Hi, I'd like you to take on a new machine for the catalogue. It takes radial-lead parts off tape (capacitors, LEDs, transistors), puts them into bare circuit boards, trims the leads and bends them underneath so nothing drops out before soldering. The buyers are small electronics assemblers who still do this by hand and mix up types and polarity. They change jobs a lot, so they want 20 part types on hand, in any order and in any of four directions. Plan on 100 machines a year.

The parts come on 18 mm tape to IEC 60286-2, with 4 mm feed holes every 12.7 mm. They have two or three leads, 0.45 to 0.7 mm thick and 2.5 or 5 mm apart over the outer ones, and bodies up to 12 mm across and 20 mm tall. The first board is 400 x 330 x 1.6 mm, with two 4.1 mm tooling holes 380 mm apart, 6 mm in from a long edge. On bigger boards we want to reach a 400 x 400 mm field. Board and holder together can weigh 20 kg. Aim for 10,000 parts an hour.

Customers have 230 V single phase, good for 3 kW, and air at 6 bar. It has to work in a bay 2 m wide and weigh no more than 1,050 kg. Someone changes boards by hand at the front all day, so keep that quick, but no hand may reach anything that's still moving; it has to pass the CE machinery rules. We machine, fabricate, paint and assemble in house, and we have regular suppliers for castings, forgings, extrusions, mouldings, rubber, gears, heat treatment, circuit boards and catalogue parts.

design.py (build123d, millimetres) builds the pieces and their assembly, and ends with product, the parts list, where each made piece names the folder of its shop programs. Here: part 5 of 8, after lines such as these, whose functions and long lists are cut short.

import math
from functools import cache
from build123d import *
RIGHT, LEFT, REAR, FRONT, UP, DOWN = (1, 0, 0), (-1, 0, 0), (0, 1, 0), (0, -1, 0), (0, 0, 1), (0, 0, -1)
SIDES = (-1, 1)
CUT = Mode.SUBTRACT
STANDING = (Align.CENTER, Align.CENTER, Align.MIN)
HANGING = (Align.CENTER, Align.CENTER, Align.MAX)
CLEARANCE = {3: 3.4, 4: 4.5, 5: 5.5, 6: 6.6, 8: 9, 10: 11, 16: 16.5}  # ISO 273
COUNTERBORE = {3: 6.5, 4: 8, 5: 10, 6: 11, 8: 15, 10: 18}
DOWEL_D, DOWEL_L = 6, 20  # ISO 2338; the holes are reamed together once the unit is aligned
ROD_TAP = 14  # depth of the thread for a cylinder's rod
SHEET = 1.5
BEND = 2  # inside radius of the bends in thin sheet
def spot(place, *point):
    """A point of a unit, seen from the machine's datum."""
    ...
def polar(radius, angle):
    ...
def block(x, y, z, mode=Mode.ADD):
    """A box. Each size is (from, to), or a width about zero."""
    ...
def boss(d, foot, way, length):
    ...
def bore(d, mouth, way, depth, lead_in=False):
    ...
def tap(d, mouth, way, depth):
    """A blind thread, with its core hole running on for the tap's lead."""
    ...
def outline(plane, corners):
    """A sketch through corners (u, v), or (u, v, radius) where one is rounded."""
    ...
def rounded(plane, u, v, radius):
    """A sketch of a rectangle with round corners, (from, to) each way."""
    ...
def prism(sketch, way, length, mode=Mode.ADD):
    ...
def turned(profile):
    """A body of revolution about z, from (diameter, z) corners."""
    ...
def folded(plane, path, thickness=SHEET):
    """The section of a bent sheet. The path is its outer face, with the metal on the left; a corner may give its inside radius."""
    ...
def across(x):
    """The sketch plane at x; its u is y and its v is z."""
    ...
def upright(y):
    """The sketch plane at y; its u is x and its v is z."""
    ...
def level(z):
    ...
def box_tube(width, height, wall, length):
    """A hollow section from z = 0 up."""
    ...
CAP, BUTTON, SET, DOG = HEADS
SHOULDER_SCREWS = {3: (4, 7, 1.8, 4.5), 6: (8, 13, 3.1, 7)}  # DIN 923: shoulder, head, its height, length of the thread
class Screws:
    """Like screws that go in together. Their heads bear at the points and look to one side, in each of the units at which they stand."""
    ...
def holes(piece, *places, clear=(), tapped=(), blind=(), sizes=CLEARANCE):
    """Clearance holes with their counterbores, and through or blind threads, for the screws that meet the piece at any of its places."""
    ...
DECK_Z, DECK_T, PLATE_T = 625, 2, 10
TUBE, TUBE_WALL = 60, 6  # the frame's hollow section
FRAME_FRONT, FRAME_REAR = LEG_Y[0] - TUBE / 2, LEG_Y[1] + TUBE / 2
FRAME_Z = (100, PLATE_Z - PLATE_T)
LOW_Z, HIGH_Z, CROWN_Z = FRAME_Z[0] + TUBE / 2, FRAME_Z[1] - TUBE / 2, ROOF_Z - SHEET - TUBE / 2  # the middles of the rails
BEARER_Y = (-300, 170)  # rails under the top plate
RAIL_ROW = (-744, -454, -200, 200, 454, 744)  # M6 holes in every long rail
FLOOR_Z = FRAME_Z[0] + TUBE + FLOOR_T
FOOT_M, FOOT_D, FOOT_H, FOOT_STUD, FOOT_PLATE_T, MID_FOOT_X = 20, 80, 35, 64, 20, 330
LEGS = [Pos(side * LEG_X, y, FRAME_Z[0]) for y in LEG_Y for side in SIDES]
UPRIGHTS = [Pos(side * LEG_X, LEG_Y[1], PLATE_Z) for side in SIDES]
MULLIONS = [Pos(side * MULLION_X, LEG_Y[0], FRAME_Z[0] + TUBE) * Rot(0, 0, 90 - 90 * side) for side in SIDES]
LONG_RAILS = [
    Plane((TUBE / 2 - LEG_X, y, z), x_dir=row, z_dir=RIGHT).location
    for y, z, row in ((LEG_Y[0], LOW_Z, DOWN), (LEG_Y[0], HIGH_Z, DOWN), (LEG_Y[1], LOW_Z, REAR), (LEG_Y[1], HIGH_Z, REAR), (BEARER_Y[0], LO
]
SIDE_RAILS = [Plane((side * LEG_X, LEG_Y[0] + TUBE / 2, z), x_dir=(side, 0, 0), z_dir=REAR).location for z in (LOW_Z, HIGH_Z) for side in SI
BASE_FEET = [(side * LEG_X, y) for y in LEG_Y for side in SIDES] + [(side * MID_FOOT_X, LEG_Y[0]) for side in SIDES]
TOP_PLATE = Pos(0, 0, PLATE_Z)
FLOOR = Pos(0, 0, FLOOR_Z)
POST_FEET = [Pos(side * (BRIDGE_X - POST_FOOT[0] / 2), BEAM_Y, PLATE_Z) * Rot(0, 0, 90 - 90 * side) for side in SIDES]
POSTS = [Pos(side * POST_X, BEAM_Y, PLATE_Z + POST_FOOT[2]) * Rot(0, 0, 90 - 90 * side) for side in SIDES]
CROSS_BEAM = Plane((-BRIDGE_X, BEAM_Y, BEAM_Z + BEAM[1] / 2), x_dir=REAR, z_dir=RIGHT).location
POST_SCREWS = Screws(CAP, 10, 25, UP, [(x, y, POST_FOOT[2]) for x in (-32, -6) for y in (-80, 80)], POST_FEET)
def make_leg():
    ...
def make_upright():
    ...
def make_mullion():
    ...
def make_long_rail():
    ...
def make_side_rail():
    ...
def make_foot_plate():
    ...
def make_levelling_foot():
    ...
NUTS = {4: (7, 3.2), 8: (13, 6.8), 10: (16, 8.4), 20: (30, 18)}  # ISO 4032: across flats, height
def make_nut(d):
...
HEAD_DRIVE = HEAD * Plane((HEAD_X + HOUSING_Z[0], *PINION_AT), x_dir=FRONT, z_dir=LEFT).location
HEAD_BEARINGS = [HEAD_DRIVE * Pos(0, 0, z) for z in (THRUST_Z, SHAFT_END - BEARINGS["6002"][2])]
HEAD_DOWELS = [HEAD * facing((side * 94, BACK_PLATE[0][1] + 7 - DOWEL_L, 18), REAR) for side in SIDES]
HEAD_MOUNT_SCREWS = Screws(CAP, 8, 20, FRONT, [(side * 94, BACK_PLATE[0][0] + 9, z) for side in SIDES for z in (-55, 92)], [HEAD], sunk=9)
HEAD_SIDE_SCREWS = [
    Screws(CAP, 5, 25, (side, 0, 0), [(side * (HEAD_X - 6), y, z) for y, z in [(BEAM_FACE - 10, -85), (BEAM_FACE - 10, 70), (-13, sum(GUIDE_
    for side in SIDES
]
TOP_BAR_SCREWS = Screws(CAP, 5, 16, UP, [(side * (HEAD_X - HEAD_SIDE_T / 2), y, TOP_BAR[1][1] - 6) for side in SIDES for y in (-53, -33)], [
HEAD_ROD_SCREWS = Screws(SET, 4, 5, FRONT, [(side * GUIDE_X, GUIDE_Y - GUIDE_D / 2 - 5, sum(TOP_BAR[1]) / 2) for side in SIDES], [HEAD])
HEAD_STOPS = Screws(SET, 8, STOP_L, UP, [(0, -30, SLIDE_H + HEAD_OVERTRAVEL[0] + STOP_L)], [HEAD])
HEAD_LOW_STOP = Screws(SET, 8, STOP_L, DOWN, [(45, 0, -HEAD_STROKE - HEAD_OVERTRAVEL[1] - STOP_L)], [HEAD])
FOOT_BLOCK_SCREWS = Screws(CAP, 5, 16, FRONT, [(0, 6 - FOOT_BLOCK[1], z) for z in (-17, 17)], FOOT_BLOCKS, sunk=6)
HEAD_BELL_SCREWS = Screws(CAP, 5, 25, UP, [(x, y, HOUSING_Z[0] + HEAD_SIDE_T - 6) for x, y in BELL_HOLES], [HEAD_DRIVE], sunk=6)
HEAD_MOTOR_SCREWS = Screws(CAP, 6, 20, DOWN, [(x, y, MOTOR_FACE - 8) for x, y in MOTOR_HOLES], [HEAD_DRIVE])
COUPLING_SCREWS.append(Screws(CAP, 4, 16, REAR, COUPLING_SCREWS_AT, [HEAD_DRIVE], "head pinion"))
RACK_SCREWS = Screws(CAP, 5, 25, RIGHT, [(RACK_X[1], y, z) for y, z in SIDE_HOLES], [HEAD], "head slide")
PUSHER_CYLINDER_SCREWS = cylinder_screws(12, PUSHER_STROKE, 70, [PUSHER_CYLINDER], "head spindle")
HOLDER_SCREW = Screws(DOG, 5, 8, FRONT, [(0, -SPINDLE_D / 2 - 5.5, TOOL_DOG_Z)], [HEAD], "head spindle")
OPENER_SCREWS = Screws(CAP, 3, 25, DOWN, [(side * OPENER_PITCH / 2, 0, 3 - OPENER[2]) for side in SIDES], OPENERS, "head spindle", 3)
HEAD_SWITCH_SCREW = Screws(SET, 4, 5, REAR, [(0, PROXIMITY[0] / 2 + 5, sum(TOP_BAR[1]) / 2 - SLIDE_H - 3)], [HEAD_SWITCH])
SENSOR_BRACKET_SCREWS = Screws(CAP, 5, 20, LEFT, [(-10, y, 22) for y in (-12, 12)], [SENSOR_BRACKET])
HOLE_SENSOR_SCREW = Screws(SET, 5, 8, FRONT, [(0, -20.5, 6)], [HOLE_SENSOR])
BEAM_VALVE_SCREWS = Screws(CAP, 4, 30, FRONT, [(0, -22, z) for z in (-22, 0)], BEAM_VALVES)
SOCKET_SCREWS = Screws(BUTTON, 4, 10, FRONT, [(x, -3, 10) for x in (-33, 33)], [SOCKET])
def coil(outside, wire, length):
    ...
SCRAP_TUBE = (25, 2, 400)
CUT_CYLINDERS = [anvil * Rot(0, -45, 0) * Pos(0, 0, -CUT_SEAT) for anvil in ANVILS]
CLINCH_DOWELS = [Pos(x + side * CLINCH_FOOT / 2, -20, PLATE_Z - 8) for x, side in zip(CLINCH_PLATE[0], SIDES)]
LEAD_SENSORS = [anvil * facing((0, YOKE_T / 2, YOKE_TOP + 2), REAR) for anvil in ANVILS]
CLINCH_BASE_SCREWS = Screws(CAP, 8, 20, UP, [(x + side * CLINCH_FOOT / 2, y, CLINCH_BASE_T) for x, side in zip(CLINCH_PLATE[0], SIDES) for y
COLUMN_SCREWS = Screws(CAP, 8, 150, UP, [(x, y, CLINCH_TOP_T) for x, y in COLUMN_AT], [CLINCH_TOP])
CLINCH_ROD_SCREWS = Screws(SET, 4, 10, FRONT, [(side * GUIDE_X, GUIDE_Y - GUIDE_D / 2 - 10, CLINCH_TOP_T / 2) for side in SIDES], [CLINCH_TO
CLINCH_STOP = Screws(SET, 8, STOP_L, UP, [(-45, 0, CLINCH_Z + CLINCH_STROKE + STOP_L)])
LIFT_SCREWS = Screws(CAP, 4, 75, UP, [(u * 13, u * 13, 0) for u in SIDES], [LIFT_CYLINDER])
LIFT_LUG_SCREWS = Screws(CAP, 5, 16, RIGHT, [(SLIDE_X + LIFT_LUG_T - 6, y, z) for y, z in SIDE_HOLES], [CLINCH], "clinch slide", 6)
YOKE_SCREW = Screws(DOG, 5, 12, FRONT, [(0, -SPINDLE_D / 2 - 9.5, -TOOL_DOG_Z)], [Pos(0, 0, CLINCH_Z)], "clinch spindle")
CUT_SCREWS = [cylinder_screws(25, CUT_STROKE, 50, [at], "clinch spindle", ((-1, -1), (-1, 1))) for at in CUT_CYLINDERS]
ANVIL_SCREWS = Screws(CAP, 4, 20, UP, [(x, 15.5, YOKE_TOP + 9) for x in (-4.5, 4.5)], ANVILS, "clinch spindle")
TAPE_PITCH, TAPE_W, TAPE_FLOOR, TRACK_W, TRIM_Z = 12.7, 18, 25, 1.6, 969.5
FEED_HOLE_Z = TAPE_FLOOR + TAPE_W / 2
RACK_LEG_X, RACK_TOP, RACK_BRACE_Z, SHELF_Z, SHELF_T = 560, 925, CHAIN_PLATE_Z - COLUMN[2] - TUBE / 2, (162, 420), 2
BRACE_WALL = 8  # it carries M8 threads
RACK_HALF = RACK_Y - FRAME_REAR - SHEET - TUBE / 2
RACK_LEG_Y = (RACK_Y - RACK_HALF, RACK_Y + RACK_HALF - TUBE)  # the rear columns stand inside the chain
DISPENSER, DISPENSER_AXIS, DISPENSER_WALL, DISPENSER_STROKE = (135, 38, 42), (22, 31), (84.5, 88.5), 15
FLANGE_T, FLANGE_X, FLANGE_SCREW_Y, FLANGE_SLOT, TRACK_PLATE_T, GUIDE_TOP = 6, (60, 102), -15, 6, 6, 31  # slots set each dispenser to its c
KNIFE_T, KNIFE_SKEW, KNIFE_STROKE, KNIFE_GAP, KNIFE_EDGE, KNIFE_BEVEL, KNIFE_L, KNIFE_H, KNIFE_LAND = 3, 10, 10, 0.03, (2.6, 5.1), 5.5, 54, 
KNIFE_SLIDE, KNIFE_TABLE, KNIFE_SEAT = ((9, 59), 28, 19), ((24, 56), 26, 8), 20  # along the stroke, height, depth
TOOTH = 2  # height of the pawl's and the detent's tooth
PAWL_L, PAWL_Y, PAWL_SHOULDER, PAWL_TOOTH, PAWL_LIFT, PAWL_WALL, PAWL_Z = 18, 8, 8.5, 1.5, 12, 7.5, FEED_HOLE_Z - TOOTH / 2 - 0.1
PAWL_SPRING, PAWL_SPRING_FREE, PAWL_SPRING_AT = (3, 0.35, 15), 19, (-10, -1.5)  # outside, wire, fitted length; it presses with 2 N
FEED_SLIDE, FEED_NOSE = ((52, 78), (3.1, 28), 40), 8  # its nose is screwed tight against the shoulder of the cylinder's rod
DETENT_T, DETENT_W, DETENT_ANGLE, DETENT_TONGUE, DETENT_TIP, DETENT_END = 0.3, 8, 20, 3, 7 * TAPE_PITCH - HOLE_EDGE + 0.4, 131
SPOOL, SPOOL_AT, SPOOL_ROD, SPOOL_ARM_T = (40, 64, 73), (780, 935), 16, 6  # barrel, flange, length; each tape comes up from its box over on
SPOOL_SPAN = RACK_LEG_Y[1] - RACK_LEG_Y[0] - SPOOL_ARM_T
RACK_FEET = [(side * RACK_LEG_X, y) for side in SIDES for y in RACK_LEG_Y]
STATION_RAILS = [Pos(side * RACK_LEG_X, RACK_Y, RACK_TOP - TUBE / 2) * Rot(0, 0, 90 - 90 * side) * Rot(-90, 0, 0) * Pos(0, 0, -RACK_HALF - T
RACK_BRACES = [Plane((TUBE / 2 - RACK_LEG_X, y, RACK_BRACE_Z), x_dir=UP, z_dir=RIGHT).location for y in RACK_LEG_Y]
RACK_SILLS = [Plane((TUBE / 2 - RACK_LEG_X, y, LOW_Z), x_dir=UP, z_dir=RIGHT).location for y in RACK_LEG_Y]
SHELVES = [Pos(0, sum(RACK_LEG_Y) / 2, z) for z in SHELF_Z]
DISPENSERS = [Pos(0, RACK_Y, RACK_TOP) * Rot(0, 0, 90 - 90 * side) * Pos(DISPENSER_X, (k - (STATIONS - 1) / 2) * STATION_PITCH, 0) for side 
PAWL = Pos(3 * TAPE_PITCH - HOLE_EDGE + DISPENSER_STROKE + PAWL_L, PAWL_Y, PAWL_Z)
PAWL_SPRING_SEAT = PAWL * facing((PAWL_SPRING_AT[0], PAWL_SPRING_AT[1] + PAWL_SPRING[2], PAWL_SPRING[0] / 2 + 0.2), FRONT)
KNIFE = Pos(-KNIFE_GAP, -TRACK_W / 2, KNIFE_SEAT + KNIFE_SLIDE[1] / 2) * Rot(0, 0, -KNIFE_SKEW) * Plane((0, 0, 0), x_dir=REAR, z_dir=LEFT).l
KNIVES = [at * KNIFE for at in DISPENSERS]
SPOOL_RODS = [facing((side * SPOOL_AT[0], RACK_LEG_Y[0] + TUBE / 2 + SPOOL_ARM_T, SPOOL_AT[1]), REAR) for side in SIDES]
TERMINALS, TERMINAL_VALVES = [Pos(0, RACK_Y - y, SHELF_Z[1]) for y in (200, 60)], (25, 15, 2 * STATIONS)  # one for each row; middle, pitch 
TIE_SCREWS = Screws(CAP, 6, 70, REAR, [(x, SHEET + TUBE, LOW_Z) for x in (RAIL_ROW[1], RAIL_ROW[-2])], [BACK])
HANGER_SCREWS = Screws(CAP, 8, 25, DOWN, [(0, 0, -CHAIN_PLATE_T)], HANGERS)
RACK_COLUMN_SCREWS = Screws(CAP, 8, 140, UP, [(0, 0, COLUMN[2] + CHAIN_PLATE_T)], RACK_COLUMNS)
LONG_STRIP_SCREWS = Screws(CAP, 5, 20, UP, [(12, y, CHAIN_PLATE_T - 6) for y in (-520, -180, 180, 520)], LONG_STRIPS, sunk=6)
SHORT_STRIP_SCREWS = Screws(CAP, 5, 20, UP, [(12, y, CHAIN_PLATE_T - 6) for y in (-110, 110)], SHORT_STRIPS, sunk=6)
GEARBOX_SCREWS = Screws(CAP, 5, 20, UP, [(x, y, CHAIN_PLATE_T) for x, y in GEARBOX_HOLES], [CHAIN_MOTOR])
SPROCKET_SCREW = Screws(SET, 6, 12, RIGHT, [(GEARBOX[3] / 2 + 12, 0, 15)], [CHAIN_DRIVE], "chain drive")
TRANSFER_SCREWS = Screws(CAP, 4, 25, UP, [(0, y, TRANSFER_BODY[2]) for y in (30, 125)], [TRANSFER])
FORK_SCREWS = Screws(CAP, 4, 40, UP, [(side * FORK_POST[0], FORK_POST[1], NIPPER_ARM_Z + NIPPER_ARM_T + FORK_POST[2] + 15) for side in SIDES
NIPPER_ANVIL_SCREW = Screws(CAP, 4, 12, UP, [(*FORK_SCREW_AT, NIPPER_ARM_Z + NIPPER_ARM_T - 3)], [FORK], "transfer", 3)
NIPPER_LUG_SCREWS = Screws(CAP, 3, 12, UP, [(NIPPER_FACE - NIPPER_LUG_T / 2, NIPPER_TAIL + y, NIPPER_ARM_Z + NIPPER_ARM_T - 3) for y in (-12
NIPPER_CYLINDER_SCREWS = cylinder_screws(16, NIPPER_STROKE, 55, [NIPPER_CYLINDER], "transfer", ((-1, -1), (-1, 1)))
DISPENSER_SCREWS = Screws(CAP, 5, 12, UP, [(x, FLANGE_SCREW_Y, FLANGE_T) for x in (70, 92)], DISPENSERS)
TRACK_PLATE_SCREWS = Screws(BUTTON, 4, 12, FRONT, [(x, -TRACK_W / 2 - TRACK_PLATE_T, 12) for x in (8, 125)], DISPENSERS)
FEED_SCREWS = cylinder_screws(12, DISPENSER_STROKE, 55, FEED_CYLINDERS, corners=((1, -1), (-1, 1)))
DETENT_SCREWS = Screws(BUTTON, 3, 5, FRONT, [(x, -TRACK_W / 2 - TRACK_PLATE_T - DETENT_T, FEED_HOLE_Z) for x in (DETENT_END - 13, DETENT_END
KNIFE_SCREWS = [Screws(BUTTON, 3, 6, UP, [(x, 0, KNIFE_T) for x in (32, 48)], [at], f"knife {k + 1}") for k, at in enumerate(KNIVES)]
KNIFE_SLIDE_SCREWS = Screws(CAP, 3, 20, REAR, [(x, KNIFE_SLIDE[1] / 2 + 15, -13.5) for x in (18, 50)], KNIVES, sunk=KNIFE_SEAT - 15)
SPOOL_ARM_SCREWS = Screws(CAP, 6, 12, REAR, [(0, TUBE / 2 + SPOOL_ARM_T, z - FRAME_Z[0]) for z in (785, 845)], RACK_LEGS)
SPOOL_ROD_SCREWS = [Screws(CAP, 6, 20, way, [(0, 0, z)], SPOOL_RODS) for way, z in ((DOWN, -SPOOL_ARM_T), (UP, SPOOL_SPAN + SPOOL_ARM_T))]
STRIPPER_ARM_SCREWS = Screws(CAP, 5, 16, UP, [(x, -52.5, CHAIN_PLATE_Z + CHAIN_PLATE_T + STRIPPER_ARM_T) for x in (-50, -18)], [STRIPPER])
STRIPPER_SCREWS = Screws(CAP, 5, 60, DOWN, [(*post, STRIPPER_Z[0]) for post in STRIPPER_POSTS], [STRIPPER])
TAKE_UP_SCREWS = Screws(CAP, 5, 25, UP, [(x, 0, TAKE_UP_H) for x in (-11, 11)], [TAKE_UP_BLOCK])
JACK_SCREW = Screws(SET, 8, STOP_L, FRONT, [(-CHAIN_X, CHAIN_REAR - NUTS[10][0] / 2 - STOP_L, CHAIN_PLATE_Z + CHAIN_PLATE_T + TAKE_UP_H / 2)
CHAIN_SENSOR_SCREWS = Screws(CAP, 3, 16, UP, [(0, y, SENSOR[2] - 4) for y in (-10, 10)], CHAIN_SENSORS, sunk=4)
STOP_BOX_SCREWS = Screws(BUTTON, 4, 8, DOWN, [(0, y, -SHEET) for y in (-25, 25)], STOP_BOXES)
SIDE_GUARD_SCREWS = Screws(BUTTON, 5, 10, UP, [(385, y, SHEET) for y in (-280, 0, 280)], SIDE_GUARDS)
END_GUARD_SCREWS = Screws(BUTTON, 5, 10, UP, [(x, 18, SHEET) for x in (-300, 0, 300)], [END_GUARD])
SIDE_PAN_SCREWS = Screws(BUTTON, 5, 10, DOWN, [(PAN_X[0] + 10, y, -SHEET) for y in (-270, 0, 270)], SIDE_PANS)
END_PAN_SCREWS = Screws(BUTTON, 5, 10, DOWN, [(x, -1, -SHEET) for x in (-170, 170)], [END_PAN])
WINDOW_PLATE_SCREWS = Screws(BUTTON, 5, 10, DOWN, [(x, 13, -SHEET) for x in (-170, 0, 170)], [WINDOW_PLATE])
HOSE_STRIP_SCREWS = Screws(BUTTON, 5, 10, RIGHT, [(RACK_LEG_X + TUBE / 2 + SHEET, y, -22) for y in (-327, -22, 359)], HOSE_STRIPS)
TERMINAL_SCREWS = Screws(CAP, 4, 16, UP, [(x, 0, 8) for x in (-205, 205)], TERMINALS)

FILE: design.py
def make_spool_rod():
    with BuildPart() as rod:
        Cylinder(SPOOL_ROD / 2, SPOOL_SPAN, align=STANDING)
        holes(rod, SPOOL_RODS[0], blind=SPOOL_ROD_SCREWS)
    return rod.part


def make_tape_spool():
    """Carries the weight of the hanging tape, which leaves it level with the track and twists on edge; its flange parts it from the next."""
    barrel, flange, length = SPOOL
    with BuildPart() as spool:
        turned([(SPOOL_ROD + 0.3, 0), (flange, 0), (flange, 3), (barrel, 3), (barrel, length), (SPOOL_ROD + 0.3, length)])
    return spool.part


def make_station_rail():
    with BuildPart() as rail:
        box_tube(TUBE, TUBE, TUBE_WALL, 2 * RACK_HALF + TUBE)
        holes(rail, *STATION_RAILS, tapped=[DISPENSER_SCREWS, HOSE_STRIP_SCREWS])
    return rail.part


def make_rack_brace():
    with BuildPart() as brace:
        box_tube(TUBE, TUBE, BRACE_WALL, 2 * RACK_LEG_X - TUBE)
        holes(brace, RACK_BRACES[0], tapped=[RACK_COLUMN_SCREWS])
    return brace.part


def make_rack_sill():
    with BuildPart() as sill:
        box_tube(TUBE, TUBE, TUBE_WALL, 2 * RACK_LEG_X - TUBE)
        holes(sill, RACK_SILLS[0], clear=[TIE_SCREWS])
    return sill.part


def make_tape_shelf():
    """Holds the boxes of taped parts; its turned-up edges are welded to the legs."""
    half, length = RACK_LEG_X - TUBE / 2, RACK_LEG_Y[1] - RACK_LEG_Y[0] + TUBE - 16
    with BuildPart() as shelf:
        prism(folded(upright(-length / 2), [(-half, 40), (-half, -SHELF_T), (half, -SHELF_T), (half, 40)], SHELF_T), REAR, length)
        bore(EARTH_HOLE, (SHELVES[1].inverse() * EARTH_STUDS[3]).position, DOWN, SHELF_T)
        holes(shelf, SHELVES[1], clear=[TERMINAL_SCREWS])
    return shelf.part


def behind_knife(along, depth):
    """A point in a dispenser's plan, along the knife's stroke and so far behind its back."""
    return tuple(spot(KNIFE, along, 0, -depth)[:2])


def make_dispenser_body():
    """The tape runs along x to the die at 0, between this body and the track plate."""
    length, width, height = DISPENSER
    (start, end), _, depth = KNIFE_SLIDE
    track, ledge, flange, (wall, seat), (inner, outer) = TRACK_W / 2, -TRACK_W / 2 - TRACK_PLATE_T, FLANGE_SCREW_Y - FLANGE_SLOT / 2 - 6, DISPENSER_WALL, FEED_SLIDE[1]
    nose, bay = behind_knife(0, 0.5), FEED_SLIDE[0][0] - DISPENSER_STROKE - 4
    with BuildPart() as body:
        prism(outline(level(0), [(nose[0], ledge), (FLANGE_X[0], ledge, 5), (FLANGE_X[0], flange), (FLANGE_X[1], flange), (FLANGE_X[1], ledge, 5), (length, ledge), (length, 0), (nose[0], 0)]), UP, FLANGE_T)
        prism(outline(level(0), [(nose[0], -track), (length, -track), (length, width), (bay, width, 5), behind_knife(end, depth + 2), behind_knife(end, 0.5)]), UP, KNIFE_SEAT)
        prism(outline(level(KNIFE_SEAT), [(nose[0], -track), (length, -track), (length, width), (bay, width), (bay, inner, 4), behind_knife(4, 0.5)]), UP, TAPE_FLOOR - KNIFE_SEAT)
        way = [(bay, outer + 0.1), (wall, outer + 0.1, 3.2), (wall, inner - 0.1, 3.2), (bay + 4.5, inner - 0.1)]  # the feed slide runs in here
        prism(outline(level(TAPE_FLOOR), [(bay + 4.5, track), (seat, track), (seat, width), (bay, width), *way]), UP, GUIDE_TOP - TAPE_FLOOR)
        prism(outline(level(TAPE_FLOOR), [(1, track), (bay - 6, track), (bay - 2, track + 1), (bay - 2, inner - 0.1), (1.5, inner - 0.1)]), UP, height - TAPE_FLOOR)
        prism(outline(level(TAPE_FLOOR), [(wall, track), (length - 5, track), (length, 3), (length, width), (wall, width)]), UP, height - TAPE_FLOOR)
        prism(outline(level(17), [(seat, 5, 3.2), (length, 5), (length, width), (seat, width)]), UP, height, CUT)  # the cylinder lies here
        bore(8, (seat, *DISPENSER_AXIS), LEFT, seat - wall)
        bore(5, (DETENT_TIP + 1, track, FEED_HOLE_Z), REAR, 2)
        with BuildSketch():
            with Locations(*[(at.position.X, FLANGE_SCREW_Y) for at in DISPENSER_SCREWS.seen_from(DISPENSERS[0])[:2]]):
                SlotCenterToCenter(FLANGE_SLOT, CLEARANCE[5], rotation=90)
        extrude(amount=FLANGE_T, mode=CUT)
        holes(body, DISPENSERS[-1], clear=[KNIFE_SLIDE_SCREWS], blind=[TRACK_PLATE_SCREWS, FEED_SCREWS])
    return body.part


def make_track_plate():
    """The track's other wall. It backs the tape against the pawl, whose tooth runs in its slot, and its front edge is the knife's die."""
    length, top, face = DISPENSER[0], FEED_HOLE_Z + KNIFE_H / 2, -TRACK_W / 2
    tooth = PAWL.position.X - PAWL_L
    with BuildPart() as plate:
        block((0, length), (face - TRACK_PLATE_T, face), (FLANGE_T, top))
        for x, height in (((tooth - DISPENSER_STROKE - 3, tooth + 6), TOOTH + 2), ((DETENT_TIP - 2, detent_bend() + 1), DETENT_W + 1)):
            prism(rounded(upright(face), x, (FEED_HOLE_Z - height / 2, FEED_HOLE_Z + height / 2), 1.6), FRONT, TRACK_PLATE_T, CUT)
        holes(plate, DISPENSERS[-1], clear=[TRACK_PLATE_SCREWS], tapped=[DETENT_SCREWS])
    return plate.part


def detent_bend():
    angle = math.radians(DETENT_ANGLE)
    return DETENT_TIP + DETENT_TONGUE * math.cos(angle) + (TRACK_PLATE_T + TRACK_W) / math.tan(angle)


def make_tape_detent():
    """A check pawl. Its shoulders lie on the tape, and its tongue drops into a feed hole and holds the tape while the feed pawl goes back."""
    back, (run, rise) = -TRACK_W / 2 - TRACK_PLATE_T, polar(DETENT_TONGUE, DETENT_ANGLE)
    with BuildPart() as leaf:
        prism(folded(level(FEED_HOLE_Z - DETENT_W / 2), [(DETENT_END, back), (detent_bend(), back), (DETENT_TIP, TRACK_W / 2 + rise)], DETENT_T), UP, DETENT_W)
        with Locations(Pos(DETENT_TIP + run, TRACK_W / 2, FEED_HOLE_Z) * Rot(0, 0, -DETENT_ANGLE)):
            for side in SIDES:
                block((-2 * DETENT_TONGUE, 0), 2, (side * TOOTH / 2, side * DETENT_W), CUT)
        holes(leaf, DISPENSERS[-1], clear=[DETENT_SCREWS])
    return leaf.part


def make_feed_slide():
    (front, back), (inner, outer), top = FEED_SLIDE
    low, shoulder = TAPE_FLOOR + 0.05, DISPENSER_WALL[1] - CYLINDERS[12][5]
    nose = [(shoulder, DISPENSER_AXIS[0] + side * FEED_NOSE / 2) for side in SIDES]
    with BuildPart() as slide:
        prism(outline(level(low), [(front, inner), (back, inner), *nose, (shoulder - 3, outer), (front, outer)]), UP, top - low)
        block((front, shoulder), (inner, PAWL_Y + PAWL_WALL), (PAWL_Z, top), CUT)
        tap(CYLINDERS[12][6], (shoulder, *DISPENSER_AXIS), LEFT, ROD_TAP)
        bore(3, PAWL.position, DOWN, PAWL_Z - TAPE_FLOOR)
        bore(PAWL_SPRING[0] + 0.3, PAWL_SPRING_SEAT.position, FRONT, PAWL_SPRING[2])
    return slide.part


def make_feed_pawl():
    """About its pivot. Its square tooth pushes the tape by a feed hole, as deep as its shoulders let it in, and rides back on its ramp; heel and horn end its swing."""
    face, shoulder, (x, seat), lift = -PAWL_L, -PAWL_SHOULDER, PAWL_SPRING_AT, math.radians(PAWL_LIFT)
    horn = (PAWL_WALL - 15.5 * math.sin(lift)) / math.cos(lift)
    tooth = [(face - 3, shoulder), (face, shoulder), (face, shoulder - PAWL_TOOTH), (face + 0.4, shoulder - PAWL_TOOTH), (face + 2.4, shoulder), (face + 5, shoulder)]
    with BuildPart() as pawl:
        prism(outline(level(0), [*tooth, (-3, -4.5), (4, -4.5, 3), (8, PAWL_WALL), (5, PAWL_WALL), (2, 4.5), (-4, 4.5), (x + 2, seat), (x - 2, seat), (-13.5, horn), (-15.5, horn), (face - 3, -5)]), UP, TOOTH)
        Hole(SHOULDER_SCREWS[3][0] / 2)
    return pawl.part


def make_pawl_spring():
    return coil(*PAWL_SPRING)


def make_tape_knife():
    """Its back, z = 0, passes the die. The raked edge parts the tape with about 40 N."""
    half, (low, high) = KNIFE_H / 2, KNIFE_EDGE
    rake = math.degrees(math.atan((high - low) / KNIFE_H))
    with BuildPart() as knife:
        prism(outline(level(0), [(high, -half), (KNIFE_L, -half), (KNIFE_L, half), (low, half)]), UP, KNIFE_T)
        edge = Pos((low + high) / 2, 0, 0) * Rot(0, 0, rake)
        extrude(edge * outline(upright(0), [(0, KNIFE_LAND), (KNIFE_BEVEL, KNIFE_T), (-1, KNIFE_T), (-1, KNIFE_LAND)]), KNIFE_H, both=True, mode=CUT)
        holes(knife, KNIVES[-1], clear=[KNIFE_SCREWS[-1]])
    return knife.part


def make_knife_slide():
    along, height, depth = KNIFE_SLIDE
    with BuildPart() as slide:
        block(along, height, (-depth, -KNIFE_TABLE[2] - 0.1))
        block(along, 10, (-KNIFE_TABLE[2] - 0.1, -6.5))
        block(along, 14, (-6.5, -5))  # the ball rail
        for x in (along[0] + 7, along[1] - 7):
            boss(6, (x, -height / 2, 5 - depth), FRONT, 3)
        for at in KNIFE_SLIDE_SCREWS.seen_from(KNIVES[0])[:2]:
            bore(3, (at.position.X, height / 2, at.position.Z), FRONT, 7)
    return slide.part


def make_knife_table():
    along, height, depth = KNIFE_TABLE
    with BuildPart() as table:
        block(along, height, (-depth, 0))
        block(along, 10.05, (-depth, -6.5), CUT)
        block(along, 14.05, (-6.53, -4.97), CUT)
        for at in KNIFE_SCREWS[0].seen_from(KNIVES[0]):
            bore(3, (at.position.X, 0, 0), DOWN, 4.5)
    return table.part


def make_valve_terminal():
    with BuildPart() as terminal:
        block(430, 90, (0, 8))
        block((-195, -140), 84, (8, 62))  # the bus node
        with Locations((TERMINAL_VALVES[0], 0, 8)), GridLocations(TERMINAL_VALVES[1], 1, TERMINAL_VALVES[2], 1):
            Box(12, 80, 40, align=STANDING)
        holes(terminal, TERMINALS[0], clear=[TERMINAL_SCREWS])
    return terminal.part


# ======================================================================== electrics and pneumatics in the base
CHASSIS_X, CHASSIS_T, CHASSIS_TOP, STRAP_X, STRAP_W = (-800, 560), 4, 500, (-790, -360, 550), 20  # the chassis slides out through the frame's left side
CHASSIS_Y = BEARER_Y[0] - TUBE / 2 - CHASSIS_T
IO_BOARD, IO_HOLES, STANDOFF_H = (160, 100, 1.6), [(x, y) for x in (-75, 0, 75) for y in (-45, 45)], 8
IO_HOLE, IO_SUPPLY, IO_HEADER = 3.5, (73, 0), (-70, 0)
IO_OUTPUTS = [(end * (11.5 + 13 * k), side * 43) for end, ks in ((-1, (3, 2, 1, 0)), (1, range(4))) for k in ks for side in (1, -1)]
COMPUTER, DRIVE_BAY = ((668, 834), (-764, -340), 383), ((688, 826), (446, 516))
VALVES, VALVE_PITCH = 12, 15
BIN, TAPE_BIN = (120, 910, 65), (170, 220, 75)  # two drawers that come out through the back
SCRAP_COVER, SCRAP_FLANGE = (132, (-70, FRAME_REAR - 10), 81), 20  # it keeps the cut leads from the electrics

CHASSIS = Pos(0, CHASSIS_Y, FLOOR_Z)


def on_chassis(x, z):
    """A place on the chassis plate's front: x to the right, y up, z toward the doors."""
    return Plane((x, CHASSIS_Y - CHASSIS_T, z), x_dir=RIGHT, z_dir=FRONT).location


def on_back(at, way):
    return Plane((at[0], FRAME_REAR + SHEET * (way == REAR), at[1]), x_dir=RIGHT if way == FRONT else LEFT, z_dir=way).location


DIN_RAIL = on_chassis(-600, 450)
DIN_UNITS = [DIN_RAIL * Pos(x, 0, 0) for x in (-120, -55, 0, 85)]
MAINS_FILTER, SUPPLY, CARD_RACK, MANIFOLD, IO = on_chassis(-720, 280), on_chassis(-500, 280), on_chassis(170, 330), on_chassis(420, 260), on_chassis(420, 420)
AMPLIFIERS = [on_chassis(x, 350) for x in (-250, -170, -90, -10)]
TRANSFORMER, COMPUTER_AT, BIN_AT = FLOOR * Pos(-600, -150, 0), FLOOR * Pos(sum(COMPUTER[0]) / 2, COMPUTER[1][0], 0), FLOOR * Pos(0, BIN[1] / 2 - 60, 0)
TAPE_BIN_AT = Pos(-435, 750, DECK_Z)
FANS = [on_back(at, FRONT) for at in FAN_AT]
EARTH_STUDS = [on_chassis(-440, 395), on_back(EARTH_AT, FRONT), FLOOR * Pos(-350, -420, 0), SHELVES[1] * Pos(-250, -270, 0)]  # paint is masked round them
ISOLATOR, GLAND, AIR_UNIT = on_back(ISOLATOR_AT, REAR), on_back(GLAND_AT, REAR), on_back(AIR_UNIT_AT, REAR)

CHASSIS_FOOT_SCREWS = Screws(CAP, 6, 16, UP, [(x, BEARER_Y[0], FLOOR_Z + CHASSIS_T) for x in RAIL_ROW[:-1]])
STRAP_SCREWS = Screws(CAP, 6, 12, FRONT, [(x, CHASSIS_Y, HIGH_Z) for x in RAIL_ROW[:-1]])
CHASSIS_TOP_SCREWS = Screws(CAP, 5, 10, FRONT, [(x, CHASSIS_Y - CHASSIS_T, CHASSIS_TOP - 12) for x in STRAP_X])
SCRAP_COVER_SCREWS = Screws(BUTTON, 4, 8, UP, [(side * (SCRAP_COVER[0] + SCRAP_FLANGE) / 2, y, SHEET) for side in SIDES for y in (0, 380, 720)], [FLOOR])
DIN_SCREWS = Screws(BUTTON, 4, 6, UP, [(x, 0, 1) for x in (-160, 160)], [DIN_RAIL])
FILTER_SCREWS = Screws(BUTTON, 4, 6, UP, [(0, y, 2) for y in (-58, 58)], [MAINS_FILTER])
SUPPLY_SCREWS = Screws(BUTTON, 4, 8, DOWN, [(x, y, -CHASSIS_T) for x in (-75, 75) for y in (-25, 25)], [SUPPLY])
AMPLIFIER_SCREWS = Screws(BUTTON, 4, 6, UP, [(0, y, 2) for y in (-92, 92)], AMPLIFIERS)
CARD_RACK_SCREWS = Screws(BUTTON, 4, 6, UP, [(x, y, 2) for x in (-110, 110) for y in (-40, 40)], [CARD_RACK])
MANIFOLD_SCREWS = Screws(CAP, 4, 12, UP, [(x, 0, 8) for x in (-98, 98)], [MANIFOLD])
IO_SCREWS = Screws(BUTTON, 3, 6, UP, [(x, y, STANDOFF_H + IO_BOARD[2]) for x, y in IO_HOLES], [IO])
TRANSFORMER_SCREWS = Screws(CAP, 4, 8, UP, [(x, y, 3) for x in (-65, 65) for y in (-62, 62)], [TRANSFORMER])
COMPUTER_SCREWS = Screws(CAP, 4, 8, UP, [(-94, y, 2) for y in (140, 360)], [COMPUTER_AT])
FAN_SCREWS = Screws(BUTTON, 4, 10, DOWN, [(x * FAN_PITCH / 2, y * FAN_PITCH / 2, -SHEET) for x in SIDES for y in SIDES], FANS)
AIR_UNIT_SCREWS = Screws(BUTTON, 5, 10, DOWN, [(x, 0, -SHEET) for x in (-45, 45)], [AIR_UNIT])


def make_chassis_plate():
    with BuildPart() as plate:
        prism(folded(across(CHASSIS_X[0]), [(-CHASSIS_T, CHASSIS_TOP - FLOOR_Z), (-CHASSIS_T, 0), (TUBE - 8, 0)], CHASSIS_T), RIGHT, CHASSIS_X[1] - CHASSIS_X[0])
        for x, y in IO_HOLES:
            bore(3, spot(CHASSIS.inverse() * IO, x, y, 0), REAR, CHASSIS_T)
        bore(EARTH_HOLE, (CHASSIS.inverse() * EARTH_STUDS[0]).position, REAR, CHASSIS_T)
        holes(plate, CHASSIS, clear=[CHASSIS_FOOT_SCREWS, CHASSIS_TOP_SCREWS, SUPPLY_SCREWS], tapped=[DIN_SCREWS, FILTER_SCREWS, AMPLIFIER_SCREWS, CARD_RACK_SCREWS, MANIFOLD_SCREWS])
    return plate.part


def make_chassis_strap():
    """Hangs from the rail and holds the chassis by its top edge; the cables pass between its legs."""
    with BuildPart() as strap:
        block(CHASSIS_X, (0, CHASSIS_T), (HIGH_Z - STRAP_W - FLOOR_Z, HIGH_Z + STRAP_W - FLOOR_Z))
        for x in STRAP_X:
            block((x - STRAP_W / 2, x + STRAP_W / 2), (0, CHASSIS_T), (CHASSIS_TOP - 24 - FLOOR_Z, HIGH_Z - FLOOR_Z))
        holes(strap, CHASSIS, clear=[STRAP_SCREWS], tapped=[CHASSIS_TOP_SCREWS])
    return strap.part


def make_din_rail():
    half = [(12.5, 1), (12.5, 7.5), (17.5, 7.5), (17.5, 6.5), (13.5, 6.5), (13.5, 0)]  # EN 60715, 35 x 7.5
    with BuildPart() as rail:
        prism(outline(across(-175), half + [(-y, z) for y, z in half[::-1]]), RIGHT, 350)
        holes(rail, DIN_RAIL, clear=[DIN_SCREWS])
    return rail.part


@cache
def make_din_unit(width, height, depth, poles):
    """A unit that snaps on the rail, with a terminal above and below for each pole."""
    with BuildPart() as unit:
        block(width, height, (3, 0.65 * depth))
        block(width, 45, (3, depth))
        block(width, 35.1, (6.45, 7.5), CUT)
        block(width, 34, (3, 6.45), CUT)
        with Locations((0, 0, 0.65 * depth)):
            with GridLocations(width / poles, height - 16, poles, 2):
                Cylinder(min(3, 0.35 * width / poles), 6, align=HANGING, mode=CUT)
    return unit.part


def make_mains_filter():
    with BuildPart() as unit:
        block(56, 130, (0, 2))
        block(56, 100, (0, 45))
        holes(unit, MAINS_FILTER, clear=[FILTER_SCREWS])
    return unit.part


def make_power_supply():
    with BuildPart() as unit:
        block(215, 115, (0, 30))
        block((90.5, 107.5), 100, (18, 30), CUT)  # the terminals
        bore(60, (-40, 0, 30), DOWN, 2)
        for at in SUPPLY_SCREWS.seen_from(SUPPLY):
            bore(4, at.position, UP, CHASSIS_T + 5)
    return unit.part


def make_amplifier():
    with BuildPart() as unit:
        block(65, 200, (0, 2))
        block(65, 165, (0, 160))
        for y in ((-70, -10), (5, 35), (45, 72)):  # sockets for motor and mains, encoder, and controller
            block((-22, -6), y, (160, 170))
        with Locations((24, 0, 8)):
            with GridLocations(7, 1, 3, 1):
                Box(3, 165, 60, align=STANDING, mode=CUT)
        holes(unit, AMPLIFIERS[0], clear=[AMPLIFIER_SCREWS])
    return unit.part


def make_card_rack():
    with BuildPart() as unit:
        block(236, 133, (0, 2))
        block(200, 133, (0, 190))
        with Locations((0, 0, 190)):
            with GridLocations(24, 1, 8, 1):
                Box(22, 120, 3, align=STANDING)
        holes(unit, CARD_RACK, clear=[CARD_RACK_SCREWS])
    return unit.part


def make_valve_manifold():
    with BuildPart() as unit:
        block(210, 90, (0, 8))
        block(180, 60, (8, 26))
        with Locations((0, 0, 26)):
            with GridLocations(VALVE_PITCH, 1, VALVES, 1):
                Box(VALVE_PITCH - 1, 88, 32, align=STANDING)
        holes(unit, MANIFOLD, clear=[MANIFOLD_SCREWS])
    return unit.part


def make_io_board():
    with BuildPart() as board:
        block(*IO_BOARD[:2], (0, IO_BOARD[2]))
        with Locations(*IO_HOLES):
            Hole(IO_HOLE / 2)
    return board.part


def make_standoff():
    with BuildPart() as standoff:
        with BuildSketch():
            RegularPolygon(5.5 / 2, 6, major_radius=False)
        extrude(amount=STANDOFF_H)
        boss(3, (0, 0, 0), DOWN, 5)
        bore(3, (0, 0, STANDOFF_H), DOWN, 6)
    return standoff.part


def make_transformer():
    with BuildPart() as unit:
        block(150, 140, (0, 3))
        block(150, 70, (3, 135))
        prism(rounded(level(30), (-50, 50), (-52, 52), 15), UP, 78)
        holes(unit, TRANSFORMER, clear=[TRANSFORMER_SCREWS])
    return unit.part


def make_computer():
    (left, right), (front, rear), height = COMPUTER
    with BuildPart() as case:
        block(right - left, (0, rear - front), (0, height))
        block((-104, 0), (120, 380), (0, 2))
        block(tuple(x - (left + right) / 2 for x in DRIVE_BAY[0]), (0, 20), tuple(z - FLOOR_Z for z in DRIVE_BAY[1]), CUT)
        holes(case, COMPUTER_AT, clear=[COMPUTER_SCREWS])
    return case.part


def make_disc_drives():
    x, z = tuple(v - sum(COMPUTER[0]) / 2 for v in DRIVE_BAY[0]), tuple(v - FLOOR_Z for v in DRIVE_BAY[1])
    with BuildPart() as drives:
        block(x, (-3, 20), z)
        for low, high, inset in ((12, 16, 22), (33, 34.5, 0), (48, 49, 6), (63, 64, 6)):  # the floppy's slot, and the seams of the tray
            block((x[0] + inset, x[1] - inset), (-3, 0), (z[0] + low, z[0] + high), CUT)
        boss(7, (x[1] - 16, -3, z[0] + 41), FRONT, 2)
    return drives.part


def drawer(length, width, height):
    corner = BEND + SHEET + 1
    with BuildPart() as tray:
        prism(folded(upright(corner - width / 2), [(-length / 2, height), (-length / 2, 0), (length / 2, 0), (length / 2, height)]), REAR, width - 2 * corner)
        prism(folded(across(corner - length / 2), [(-width / 2, height), (-width / 2, 0), (width / 2, 0), (width / 2, height)]), RIGHT, length - 2 * corner)
    return tray.part


def make_scrap_bin():
    return drawer(*BIN)


def make_scrap_cover():
    width, (front, rear), top = SCRAP_COVER
    half, corner = width / 2, BEND + SHEET + 1
    with BuildPart() as cover:
        prism(folded(upright(front + corner), [(half + SCRAP_FLANGE, SHEET), (half, SHEET), (half, top), (-half, top), (-half, SHEET), (-half - SCRAP_FLANGE, SHEET)]), REAR, rear - front - corner)
        prism(folded(across(corner - half), [(front + 20, top), (front, top), (front, 0.5)]), RIGHT, width - 2 * corner)
        bore(SCRAP_TUBE[0] + 2, (0, 0, top), DOWN, SHEET)
        holes(cover, FLOOR, clear=[SCRAP_COVER_SCREWS])
    return cover.part


def make_tape_bin():
    return drawer(*TAPE_BIN)


def make_fan():
    with BuildPart() as fan:
        prism(rounded(level(0), (-60, 60), (-60, 60), 6), UP, 25)
        Hole(116 / 2)
        boss(44, (0, 0, 2), UP, 21)
        with PolarLocations(39, 7):
            with Locations(Pos(0, 0, 12.5) * Rot(40, 0, 0)):
                Box(41, 24, 1.5)
        for at in FAN_SCREWS.seen_from(FANS[0])[:4]:
            bore(4, at.position, UP, 30)
    return fan.part


def make_isolator_handle():
    with BuildPart() as handle:
        block(64, 64, (0, 6))
        turned([(0, 24), (52, 24, 4), (52, 0), (22, 0), (22, -12), (0, -12)])
        block(12, 58, (6, 36))
    return handle.part


def make_isolator():
    with BuildPart() as switch:
        block(48, 56, (-66, -SHEET))
        bore(22, (0, 0, -SHEET), DOWN, 13)
    return switch.part


def make_cable_gland():
    with BuildPart() as gland:
        turned([(11, 26), (22, 26, 4), (24, 8), (27, 6), (27, 0), (20, 0), (20, -10), (11, -10)])
    return gland.part


def make_grommet(d, depth=6):
    with BuildPart() as grommet:
        turned([(d - 4, 2), (d + 6, 2, 1), (d + 6, 0), (d, 0), (d, -depth), (d - 4, -depth)])
    return grommet.part


def make_earth_stud():
    ribs = EARTH_HOLE + 0.08  # they bite into the sheet
    with BuildPart() as stud:
        turned([(0, -SHEET), (ribs, -SHEET), (ribs, 0), (14, 0), (14, 3), (10, 3), (10, 8), (6, 8), (6, 14), (0, 14)])
    return stud.part


def make_air_unit():
    with BuildPart() as unit:
        block(130, 44, (0, 50))
        for x, d, way, length in ((-35, 40, FRONT, 110), (-35, 32, REAR, 60), (35, 36, REAR, 70)):  # filter bowl, regulator knob, dump valve
            boss(d, (x, 0, 26), way, length)
        boss(40, (-35, 0, 50), UP, 18)  # the gauge
        for at in AIR_UNIT_SCREWS.seen_from(AIR_UNIT):
            bore(5, at.position, UP, 13)
    return unit.part


# ======================================================================== light curtain
# Three sticks lie sunk in each cheek's inner face, senders on the left and receivers on the right. Their field closes the front: it leans out
HOST_L, GUEST_L = 550, 220
STICK_LENGTHS = (GUEST_L, GUEST_L, HOST_L)  # from the deck up
STICK_Y, STICK_H, STICK_R, STICK_WINDOW = (-11.5, 4.5), 20, 3, (5, 0.5)  # about the row of beams; the face lies 1 behind the cheek's
STICK_SCREW_END, STICK_SCREW_Y, STICK_SINK, STICK_SLIDE, STICK_LEAD_END = 10, -7, 3.5, 2, 20
FIELD_FOOT, FIELD_ANGLE, FIELD_TURN, FIELD_JOINT = (-723, 630), 143, 55, 6  # the row's start (y, z), its first direction, its turn at a corner, and from there to a stick
SLOT_PLAY, LINER_RIB, LINER_RIB_PITCH, CORE_LAND = 1, (160, 10), 170, 30
SLOT_Y = (STICK_Y[0] - SLOT_PLAY, STICK_Y[1] + SLOT_PLAY)
LINER_RIB_Y = [y + side * (SLOT_PLAY + LINER_RIB[1] / 2) for y, side in zip(SLOT_Y, SIDES)]
LEAD_NOTCH, LEAD_NOTCH_Z = 12, 1320  # in a liner's back edge; it passes an M8 plug


def field_rows():
    """The middle of each stick's row of beams, in the plane of a cheek's core: x runs on toward the roof, and y out of the machine."""
    corner = across(0).location * Pos(*FIELD_FOOT) * Rot(0, 0, FIELD_ANGLE)
    for length in STICK_LENGTHS:
        half = Pos(length / 2 + FIELD_JOINT, 0, 0)
        yield corner * half
        corner = corner * half * half * Rot(0, 0, -FIELD_TURN)


FIELD_ROWS = list(field_rows())
STICKS = [[core * row * Rot(0, 90 + 90 * side, 0) * Pos(0, 0, CORE_T / 2) for row in FIELD_ROWS] for core, side in zip(CORES, SIDES)]
LINER_RIBS = [[*(guest * Pos(0, LINER_RIB_Y[0], 0) for guest in guests), *(host * Pos(k * LINER_RIB_PITCH, y, 0) for y in LINER_RIB_Y for k in (-1, 0, 1))] for *guests, host in STICKS]

CURTAIN_SCREWS = [
    Screws(CAP, 3, 20, UP, [(0, STICK_SCREW_Y, STICK_H - STICK_SINK)], [stick * Pos(end * (length / 2 - STICK_SCREW_END), 0, 0) for stick, length in zip(sticks, STICK_LENGTHS) for end in SIDES], sunk=STICK_SINK)
    for sticks in STICKS
]


def land_edge(z):
    """The y at which a core's land under the top stick ends."""
    point, way = (FIELD_ROWS[-1] * Pos(0, -CORE_LAND, 0)).position, FIELD_ROWS[-1].x_axis.direction
    return point.Y + (z - point.Z) * way.Y / way.Z


@cache
def make_curtain_stick(length):
    with BuildPart() as stick:
        prism(rounded(level(0), (-length / 2, length / 2), STICK_Y, STICK_R), UP, STICK_H)
        block(length - 4, STICK_WINDOW[0], (STICK_H - STICK_WINDOW[1], STICK_H), CUT)
        fixing = CURTAIN_SCREWS[0]
        holes(stick, STICKS[0][STICK_LENGTHS.index(length)], clear=[fixing])
        for width, depth in ((CLEARANCE[fixing.d], STICK_H), (COUNTERBORE[fixing.d], STICK_SINK)):  # one of the two holes is a slot
            with BuildSketch(level(STICK_H)):
                with Locations((length / 2 - STICK_SCREW_END, STICK_SCREW_Y)):
                    SlotCenterToCenter(STICK_SLIDE, width)
            extrude(amount=-depth, mode=CUT)
    return stick.part


def slot_edge(y):
    """The corners (y, z) along one side of the slot round a cheek's sticks."""
    mitre = FIELD_JOINT + y * math.tan(math.radians(FIELD_TURN / 2))
    low, middle, top = FIELD_ROWS
    ends = [(low, -GUEST_L / 2 - SLOT_PLAY), (low, GUEST_L / 2 + mitre), (middle, GUEST_L / 2 + mitre), (top, HOST_L / 2 + SLOT_PLAY)]
    return [(*spot(row, x, y, 0)[1:], STICK_R + SLOT_PLAY) for row, x in ends]


def cheek_liner(side):
    """A cheek's inner shell, with the slot through which its sticks go in and come out."""
    rim = CORE_T / 2 + RIM_TAPE_T
    with BuildPart() as liner:
        add(cheek_shell(side))
        prism(outline(across(0), slot_edge(SLOT_Y[0]) + slot_edge(SLOT_Y[1])[::-1]), (side, 0, 0), CHEEK_T, CUT)
        with Locations((0, CHEEK_BACK, LEAD_NOTCH_Z)):
            Box(2 * (rim + LEAD_NOTCH), 4 * CHEEK_WALL, LEAD_NOTCH, mode=CUT)
    return liner.part


def make_left_cheek_liner():
    return cheek_liner(1)


def make_right_cheek_liner():
    return cheek_liner(-1)


def make_liner_rib():
    """Glued into the liner, it props the slot's edge on the core."""
    with BuildPart() as rib:
        block(*LINER_RIB, (0, (CHEEK_T - CORE_T) / 2 - CHEEK_WALL - GLUE_LINE))
    return rib.part


# ======================================================================== assembly
def at(places, piece):
    return [place * piece for place in places]


def each(units, *point):
    """The same point in each of several units."""
    return [unit * Pos(*point) for unit in units]

if __name__ == "__main__":
    feet = [Pos(x, y, 0) for x, y in BASE_FEET + RACK_FEET]
    motor_drives = [*DRIVES, HEAD_DRIVE]
    screw_bearings = [drive * Pos(0, 0, z) for drive in DRIVES for z in (-BEARINGS["6002"][2], THRUST_Z)]
    plain_bearings = each(DRIVES, 0, 0, SCREW_L) + HEAD_BEARINGS
    assembly = Compound(children=[
        *at(LEGS, make_leg()),  # Leg
        *at(LONG_RAILS, make_long_rail()),  # Long rail
        *at(SIDE_RAILS, make_side_rail()),  # Side rail
        *at(MULLIONS, make_mullion()),  # Mullion
        *at(UPRIGHTS, make_upright()),  # Upright
        *at(each(feet, 0, 0, FRAME_Z[0]), make_foot_plate()),  # Foot plate
        *at(feet, make_levelling_foot()),  # Levelling foot
        *at(each(feet, 0, 0, FRAME_Z[0] - FOOT_PLATE_T - NUTS[FOOT_M][1]), make_nut(FOOT_M)),  # Nut M20
        FLOOR * make_floor_pan(),  # Floor pan-1
        TOP_PLATE * make_top_plate(),  # Top plate-1
        *at(POST_FEET, make_post_foot()),  # Post foot
        *at(POSTS, make_post()),  # Post
        CROSS_BEAM * make_cross_beam(),  # Cross beam-1
        DECK * make_deck(),  # Deck-1
        DOORS[0] * make_left_door(),  # Left door-1
        DOORS[1] * make_right_door(),  # Right door-1
        CENTRE_DOOR * make_centre_door(),  # Centre door-1
        *at(LUGS, make_door_lug()),  # Door lug
        *at(PIVOT_BRACKETS, make_pivot_bracket()),  # Pivot bracket
        *at(PIVOT_PINS, make_pivot_screw()),  # Pivot screw
        *at(LOCKS, make_lock_barrel()),  # Door lock barrel
        *at(each(LOCKS, 0, 0, -SHEET - PANEL_NUT_H), make_ring(LOCK_M, 18, PANEL_NUT_H)),  # Door lock nut
        *at(LOCKS, make_lock_spindle()),  # Door lock spindle
        *at(LOCKS, make_lock_cam()),  # Door lock cam
        *at(SIDE_STRIPS, make_side_strip()),  # Side strip
        CENTRE_STRIP * make_centre_strip(),  # Centre strip-1
        *at(CORNERS, make_strip_corner()),  # Strip corner
        *at(SIDE_KICKS, make_side_kick_strip()),  # Side kick strip
        CENTRE_KICK * make_centre_kick_strip(),  # Centre kick strip-1
        *at(CORES, make_cheek_core()),  # Cheek core
        *at([core * Pos(side * (CORE_T + RIM_TAPE_T) / 2, 0, 0) for core in CORES for side in SIDES], make_rim_tape()),  # Rim tape
        CORES[0] * make_left_cheek_shell(),  # Left cheek shell-1
        CORES[1] * make_right_cheek_shell(),  # Right cheek shell-1
        CORES[0] * make_left_cheek_liner(),  # Left cheek liner-1
        CORES[1] * make_right_cheek_liner(),  # Right cheek liner-1
        *at(LINER_RIBS[0] + LINER_RIBS[1], make_liner_rib()),  # Liner rib
        STICKS[0][-1] * make_curtain_stick(HOST_L),  # Light curtain sender-1
        STICKS[1][-1] * make_curtain_stick(HOST_L),  # Light curtain receiver-1
        *at(STICKS[0][:-1], make_curtain_stick(GUEST_L)),  # Light curtain guest sender
        *at(STICKS[1][:-1], make_curtain_stick(GUEST_L)),  # Light curtain guest receiver
        *at(SIDE_PANELS, make_side_panel()),  # Side panel
        BACK * make_lower_back_panel(),  # Lower back panel-1
        BACK * make_upper_back_panel(),  # Upper back panel-1
        ROOF * make_roof(),  # Roof-1
        *at(ROOF_NUTS + BOX_NUTS, make_clinch_nut()),  # Clinch nut
        HOOD * make_hood(),  # Hood-1
        ROOF_BAR * make_roof_bar(),  # Roof bar-1
        *at(RIBS, make_roof_rib()),  # Roof rib
        BOX * make_box_wrap(),  # Box wrap-1
        BOX * make_box_bezel(),  # Box bezel-1
        BOX * make_box_panel(),  # Box panel-1
        BOX * make_box_back(),  # Box back-1
        STOP * make_stop_switch(),  # Stop switch-1
        STOP * make_stop_mushroom(),  # Stop mushroom-1
        KEY_SWITCH * make_key_switch(),  # Key switch-1
        BUTTONS[0] * make_push_button(),  # Red button-1
        BUTTONS[1] * make_push_button(),  # Green button-1
        BUTTONS[2] * make_push_button(),  # White button-1
        BUTTONS[3] * make_push_button(),  # Yellow button-1
        *at(each([STOP, KEY_SWITCH], 0, 0, -PANEL_T - PANEL_NUT_H), make_ring(22, 29, PANEL_NUT_H)),  # Switch nut
        *at(each(BUTTONS, 0, 0, -PANEL_T - PANEL_NUT_H), make_ring(16, 21, PANEL_NUT_H)),  # Button nut
        TOWER * make_tower_pole(),  # Tower pole-1
        Pos(*TOWER_AT, POLE_TOP) * make_tower_base(),  # Tower base-1
        LAMPS[0] * make_tower_lamp(),  # Blue lamp-1
        LAMPS[1] * make_tower_lamp(),  # Green lamp-1
        LAMPS[2] * make_tower_lamp(),  # Amber lamp-1
        LAMPS[3] * make_tower_lamp(),  # Red lamp-1
        LAMPS[4] * make_tower_buzzer(),  # Tower buzzer-1
        CONSOLE_POST * make_console_post(),  # Console post-1
        CONSOLE_POST * Pos(0, 0, ARM_Z[1] - CONSOLE_POST_Z) * make_post_cap(),  # Post cap-1
        ARM * make_console_arm(),  # Console arm-1
        KNUCKLE * make_arm_nose(),  # Arm nose-1
        KNUCKLE * make_knuckle_bottom(),  # Knuckle bottom-1
        KNUCKLE * Pos(0, 0, ARM_Z[1] - ARM_Z[0] - ARM_PLATE_T) * make_knuckle_top(),  # Knuckle top-1
        SWING * make_friction_disc(),  # Friction disc-1
        KNUCKLE * Pos(0, 0, ARM_PLATE_T) * make_ring(*THRUST_WASHER),  # Friction washer-1
        SWING * make_pivot_sleeve(),  # Pivot sleeve-1
        SWING * Pos(0, 0, SLEEVE_L + PIVOT_SLEEVE[1]) * make_ring(*LOCK_WASHER),  # Lock washer-1
        SWING * Pos(*STOP_PIN_AT, FRICTION_T + ARM_PLATE_T - 1 - STOP_PIN[1]) * make_dowel(*STOP_PIN),  # Stop pin-1
        SWING * make_console_link(),  # Console link-1
        SWING * make_cable_channel(),  # Cable channel-1
        SWING * Pos(80, 0, -LINK[2] - SHEET) * make_cable_clamp(),  # Cable clamp-1
        SWING * Pos(MONITOR_X, 0, -LINK[2] - SHEET) * make_clamping_lever(),  # Clamping lever-1
        SWING * make_console_tray(),  # Console tray-1
        MONITOR * make_monitor(),  # Monitor-1
        MONITOR * TUBE_FACE * make_monitor_screen(),  # Monitor screen-1
        KEYBOARD * make_keyboard(),  # Keyboard-1
        KEYBOARD * make_wrist_rest(),  # Wrist rest-1
        *at(BEDS, make_y_bed()),  # Y bed
        *at(BED_FEET, make_bed_foot()),  # Bed foot
        TRAY_END * make_tray_end(),  # Tray end-1
        TRAY_COVER * make_tray_cover(),  # Tray cover-1
        *at(Y_RAILS, make_rail(Y_RAIL_L)),  # Y rail
        *at(Y_BLOCKS, make_rail_block()),  # Y rail block
        SADDLES[0] * make_left_saddle(),  # Left saddle-1
        SADDLES[1] * make_right_saddle(),  # Right saddle-1
        *at(FRAME_BEAMS, make_frame_beam()),  # Frame beam
        *at(FRAME_ENDS, make_frame_end()),  # Frame end
        *at(FRAME_DOWELS + HEAD_DOWELS + CLINCH_DOWELS, make_dowel(DOWEL_D, DOWEL_L)),  # Locating dowel
        FASCIA * make_fascia(),  # Fascia-1
        *at(FRAME_BEAMS, make_rail(X_RAIL_L)),  # X rail
        *at(X_BLOCKS, make_rail_block()),  # X rail block
        *at(DRIVES, make_ball_screw_screw()),  # Ball screw
        *at(each(NUT_SEATS, 0, 0, -BALL_SCREW_NUTZ), make_ball_screw_nut()),  # Ball nut
        NUT_SEATS[0] * make_y_nut_hanger(),  # Y nut hanger-1
        NUT_SEATS[1] * make_x_nut_block(),  # X nut block-1
        *at(PLINTHS, make_screw_plinth()),  # Screw plinth
        *at(DRIVES, make_bearing_housing()),  # Bearing housing
        *at(DRIVES, make_end_block()),  # End block
        *at(screw_bearings, make_inner_ring("6002")),  # Thrust bearing inner
        *at(screw_bearings, make_outer_ring("6002")),  # Thrust bearing outer
        *at(plain_bearings, make_inner_ring("6002")),  # Bearing 6002 inner
        *at(plain_bearings, make_outer_ring("6002")),  # Bearing 6002 outer
        *at(each(DRIVES, 0, 0, THRUST_Z - 10), make_ring(JOURNAL + 0.1, 20, 10)),  # Bearing spacer
        *at(each(DRIVES, 0, 0, THRUST_Z - 10), make_lock_nut()),  # Lock nut
        *at(each(DRIVES, 0, 0, SCREW_L + 9.05), make_ring(14.3, 20, 1)),  # Circlip
        *at([drive * Pos(0, 0, z) for drive in DRIVES for z in (HOUSING_Z[1], END_BLOCK_Z[0] - BUFFER_L)], make_ring(SCREW_D + 2, 36, BUFFER_L)),  # Buffer
        *at([place for pair in SENSORS for place in pair], make_limit_sensor()),  # Limit sensor
        *at(motor_drives, make_motor_bell()),  # Motor bell
        *at(motor_drives, make_coupling()),  # Coupling
        *at(SERVOS, make_servo_motor(140)),  # Servo motor
        *at(each(DRIVES, 0, 0, MOTOR_FACE), make_shaft(MOTOR_SHAFT, 39, 35)),  # Servo shaft
        *at(Y_ANCHORS, make_chain_anchor(Y_CARRIER_SIZE)),  # Y chain anchor
        *at(X_ANCHORS, make_chain_anchor(X_CARRIER_SIZE)),  # X chain anchor
        TRAY_SEAT * make_carrier_tray(),  # Carrier tray-1
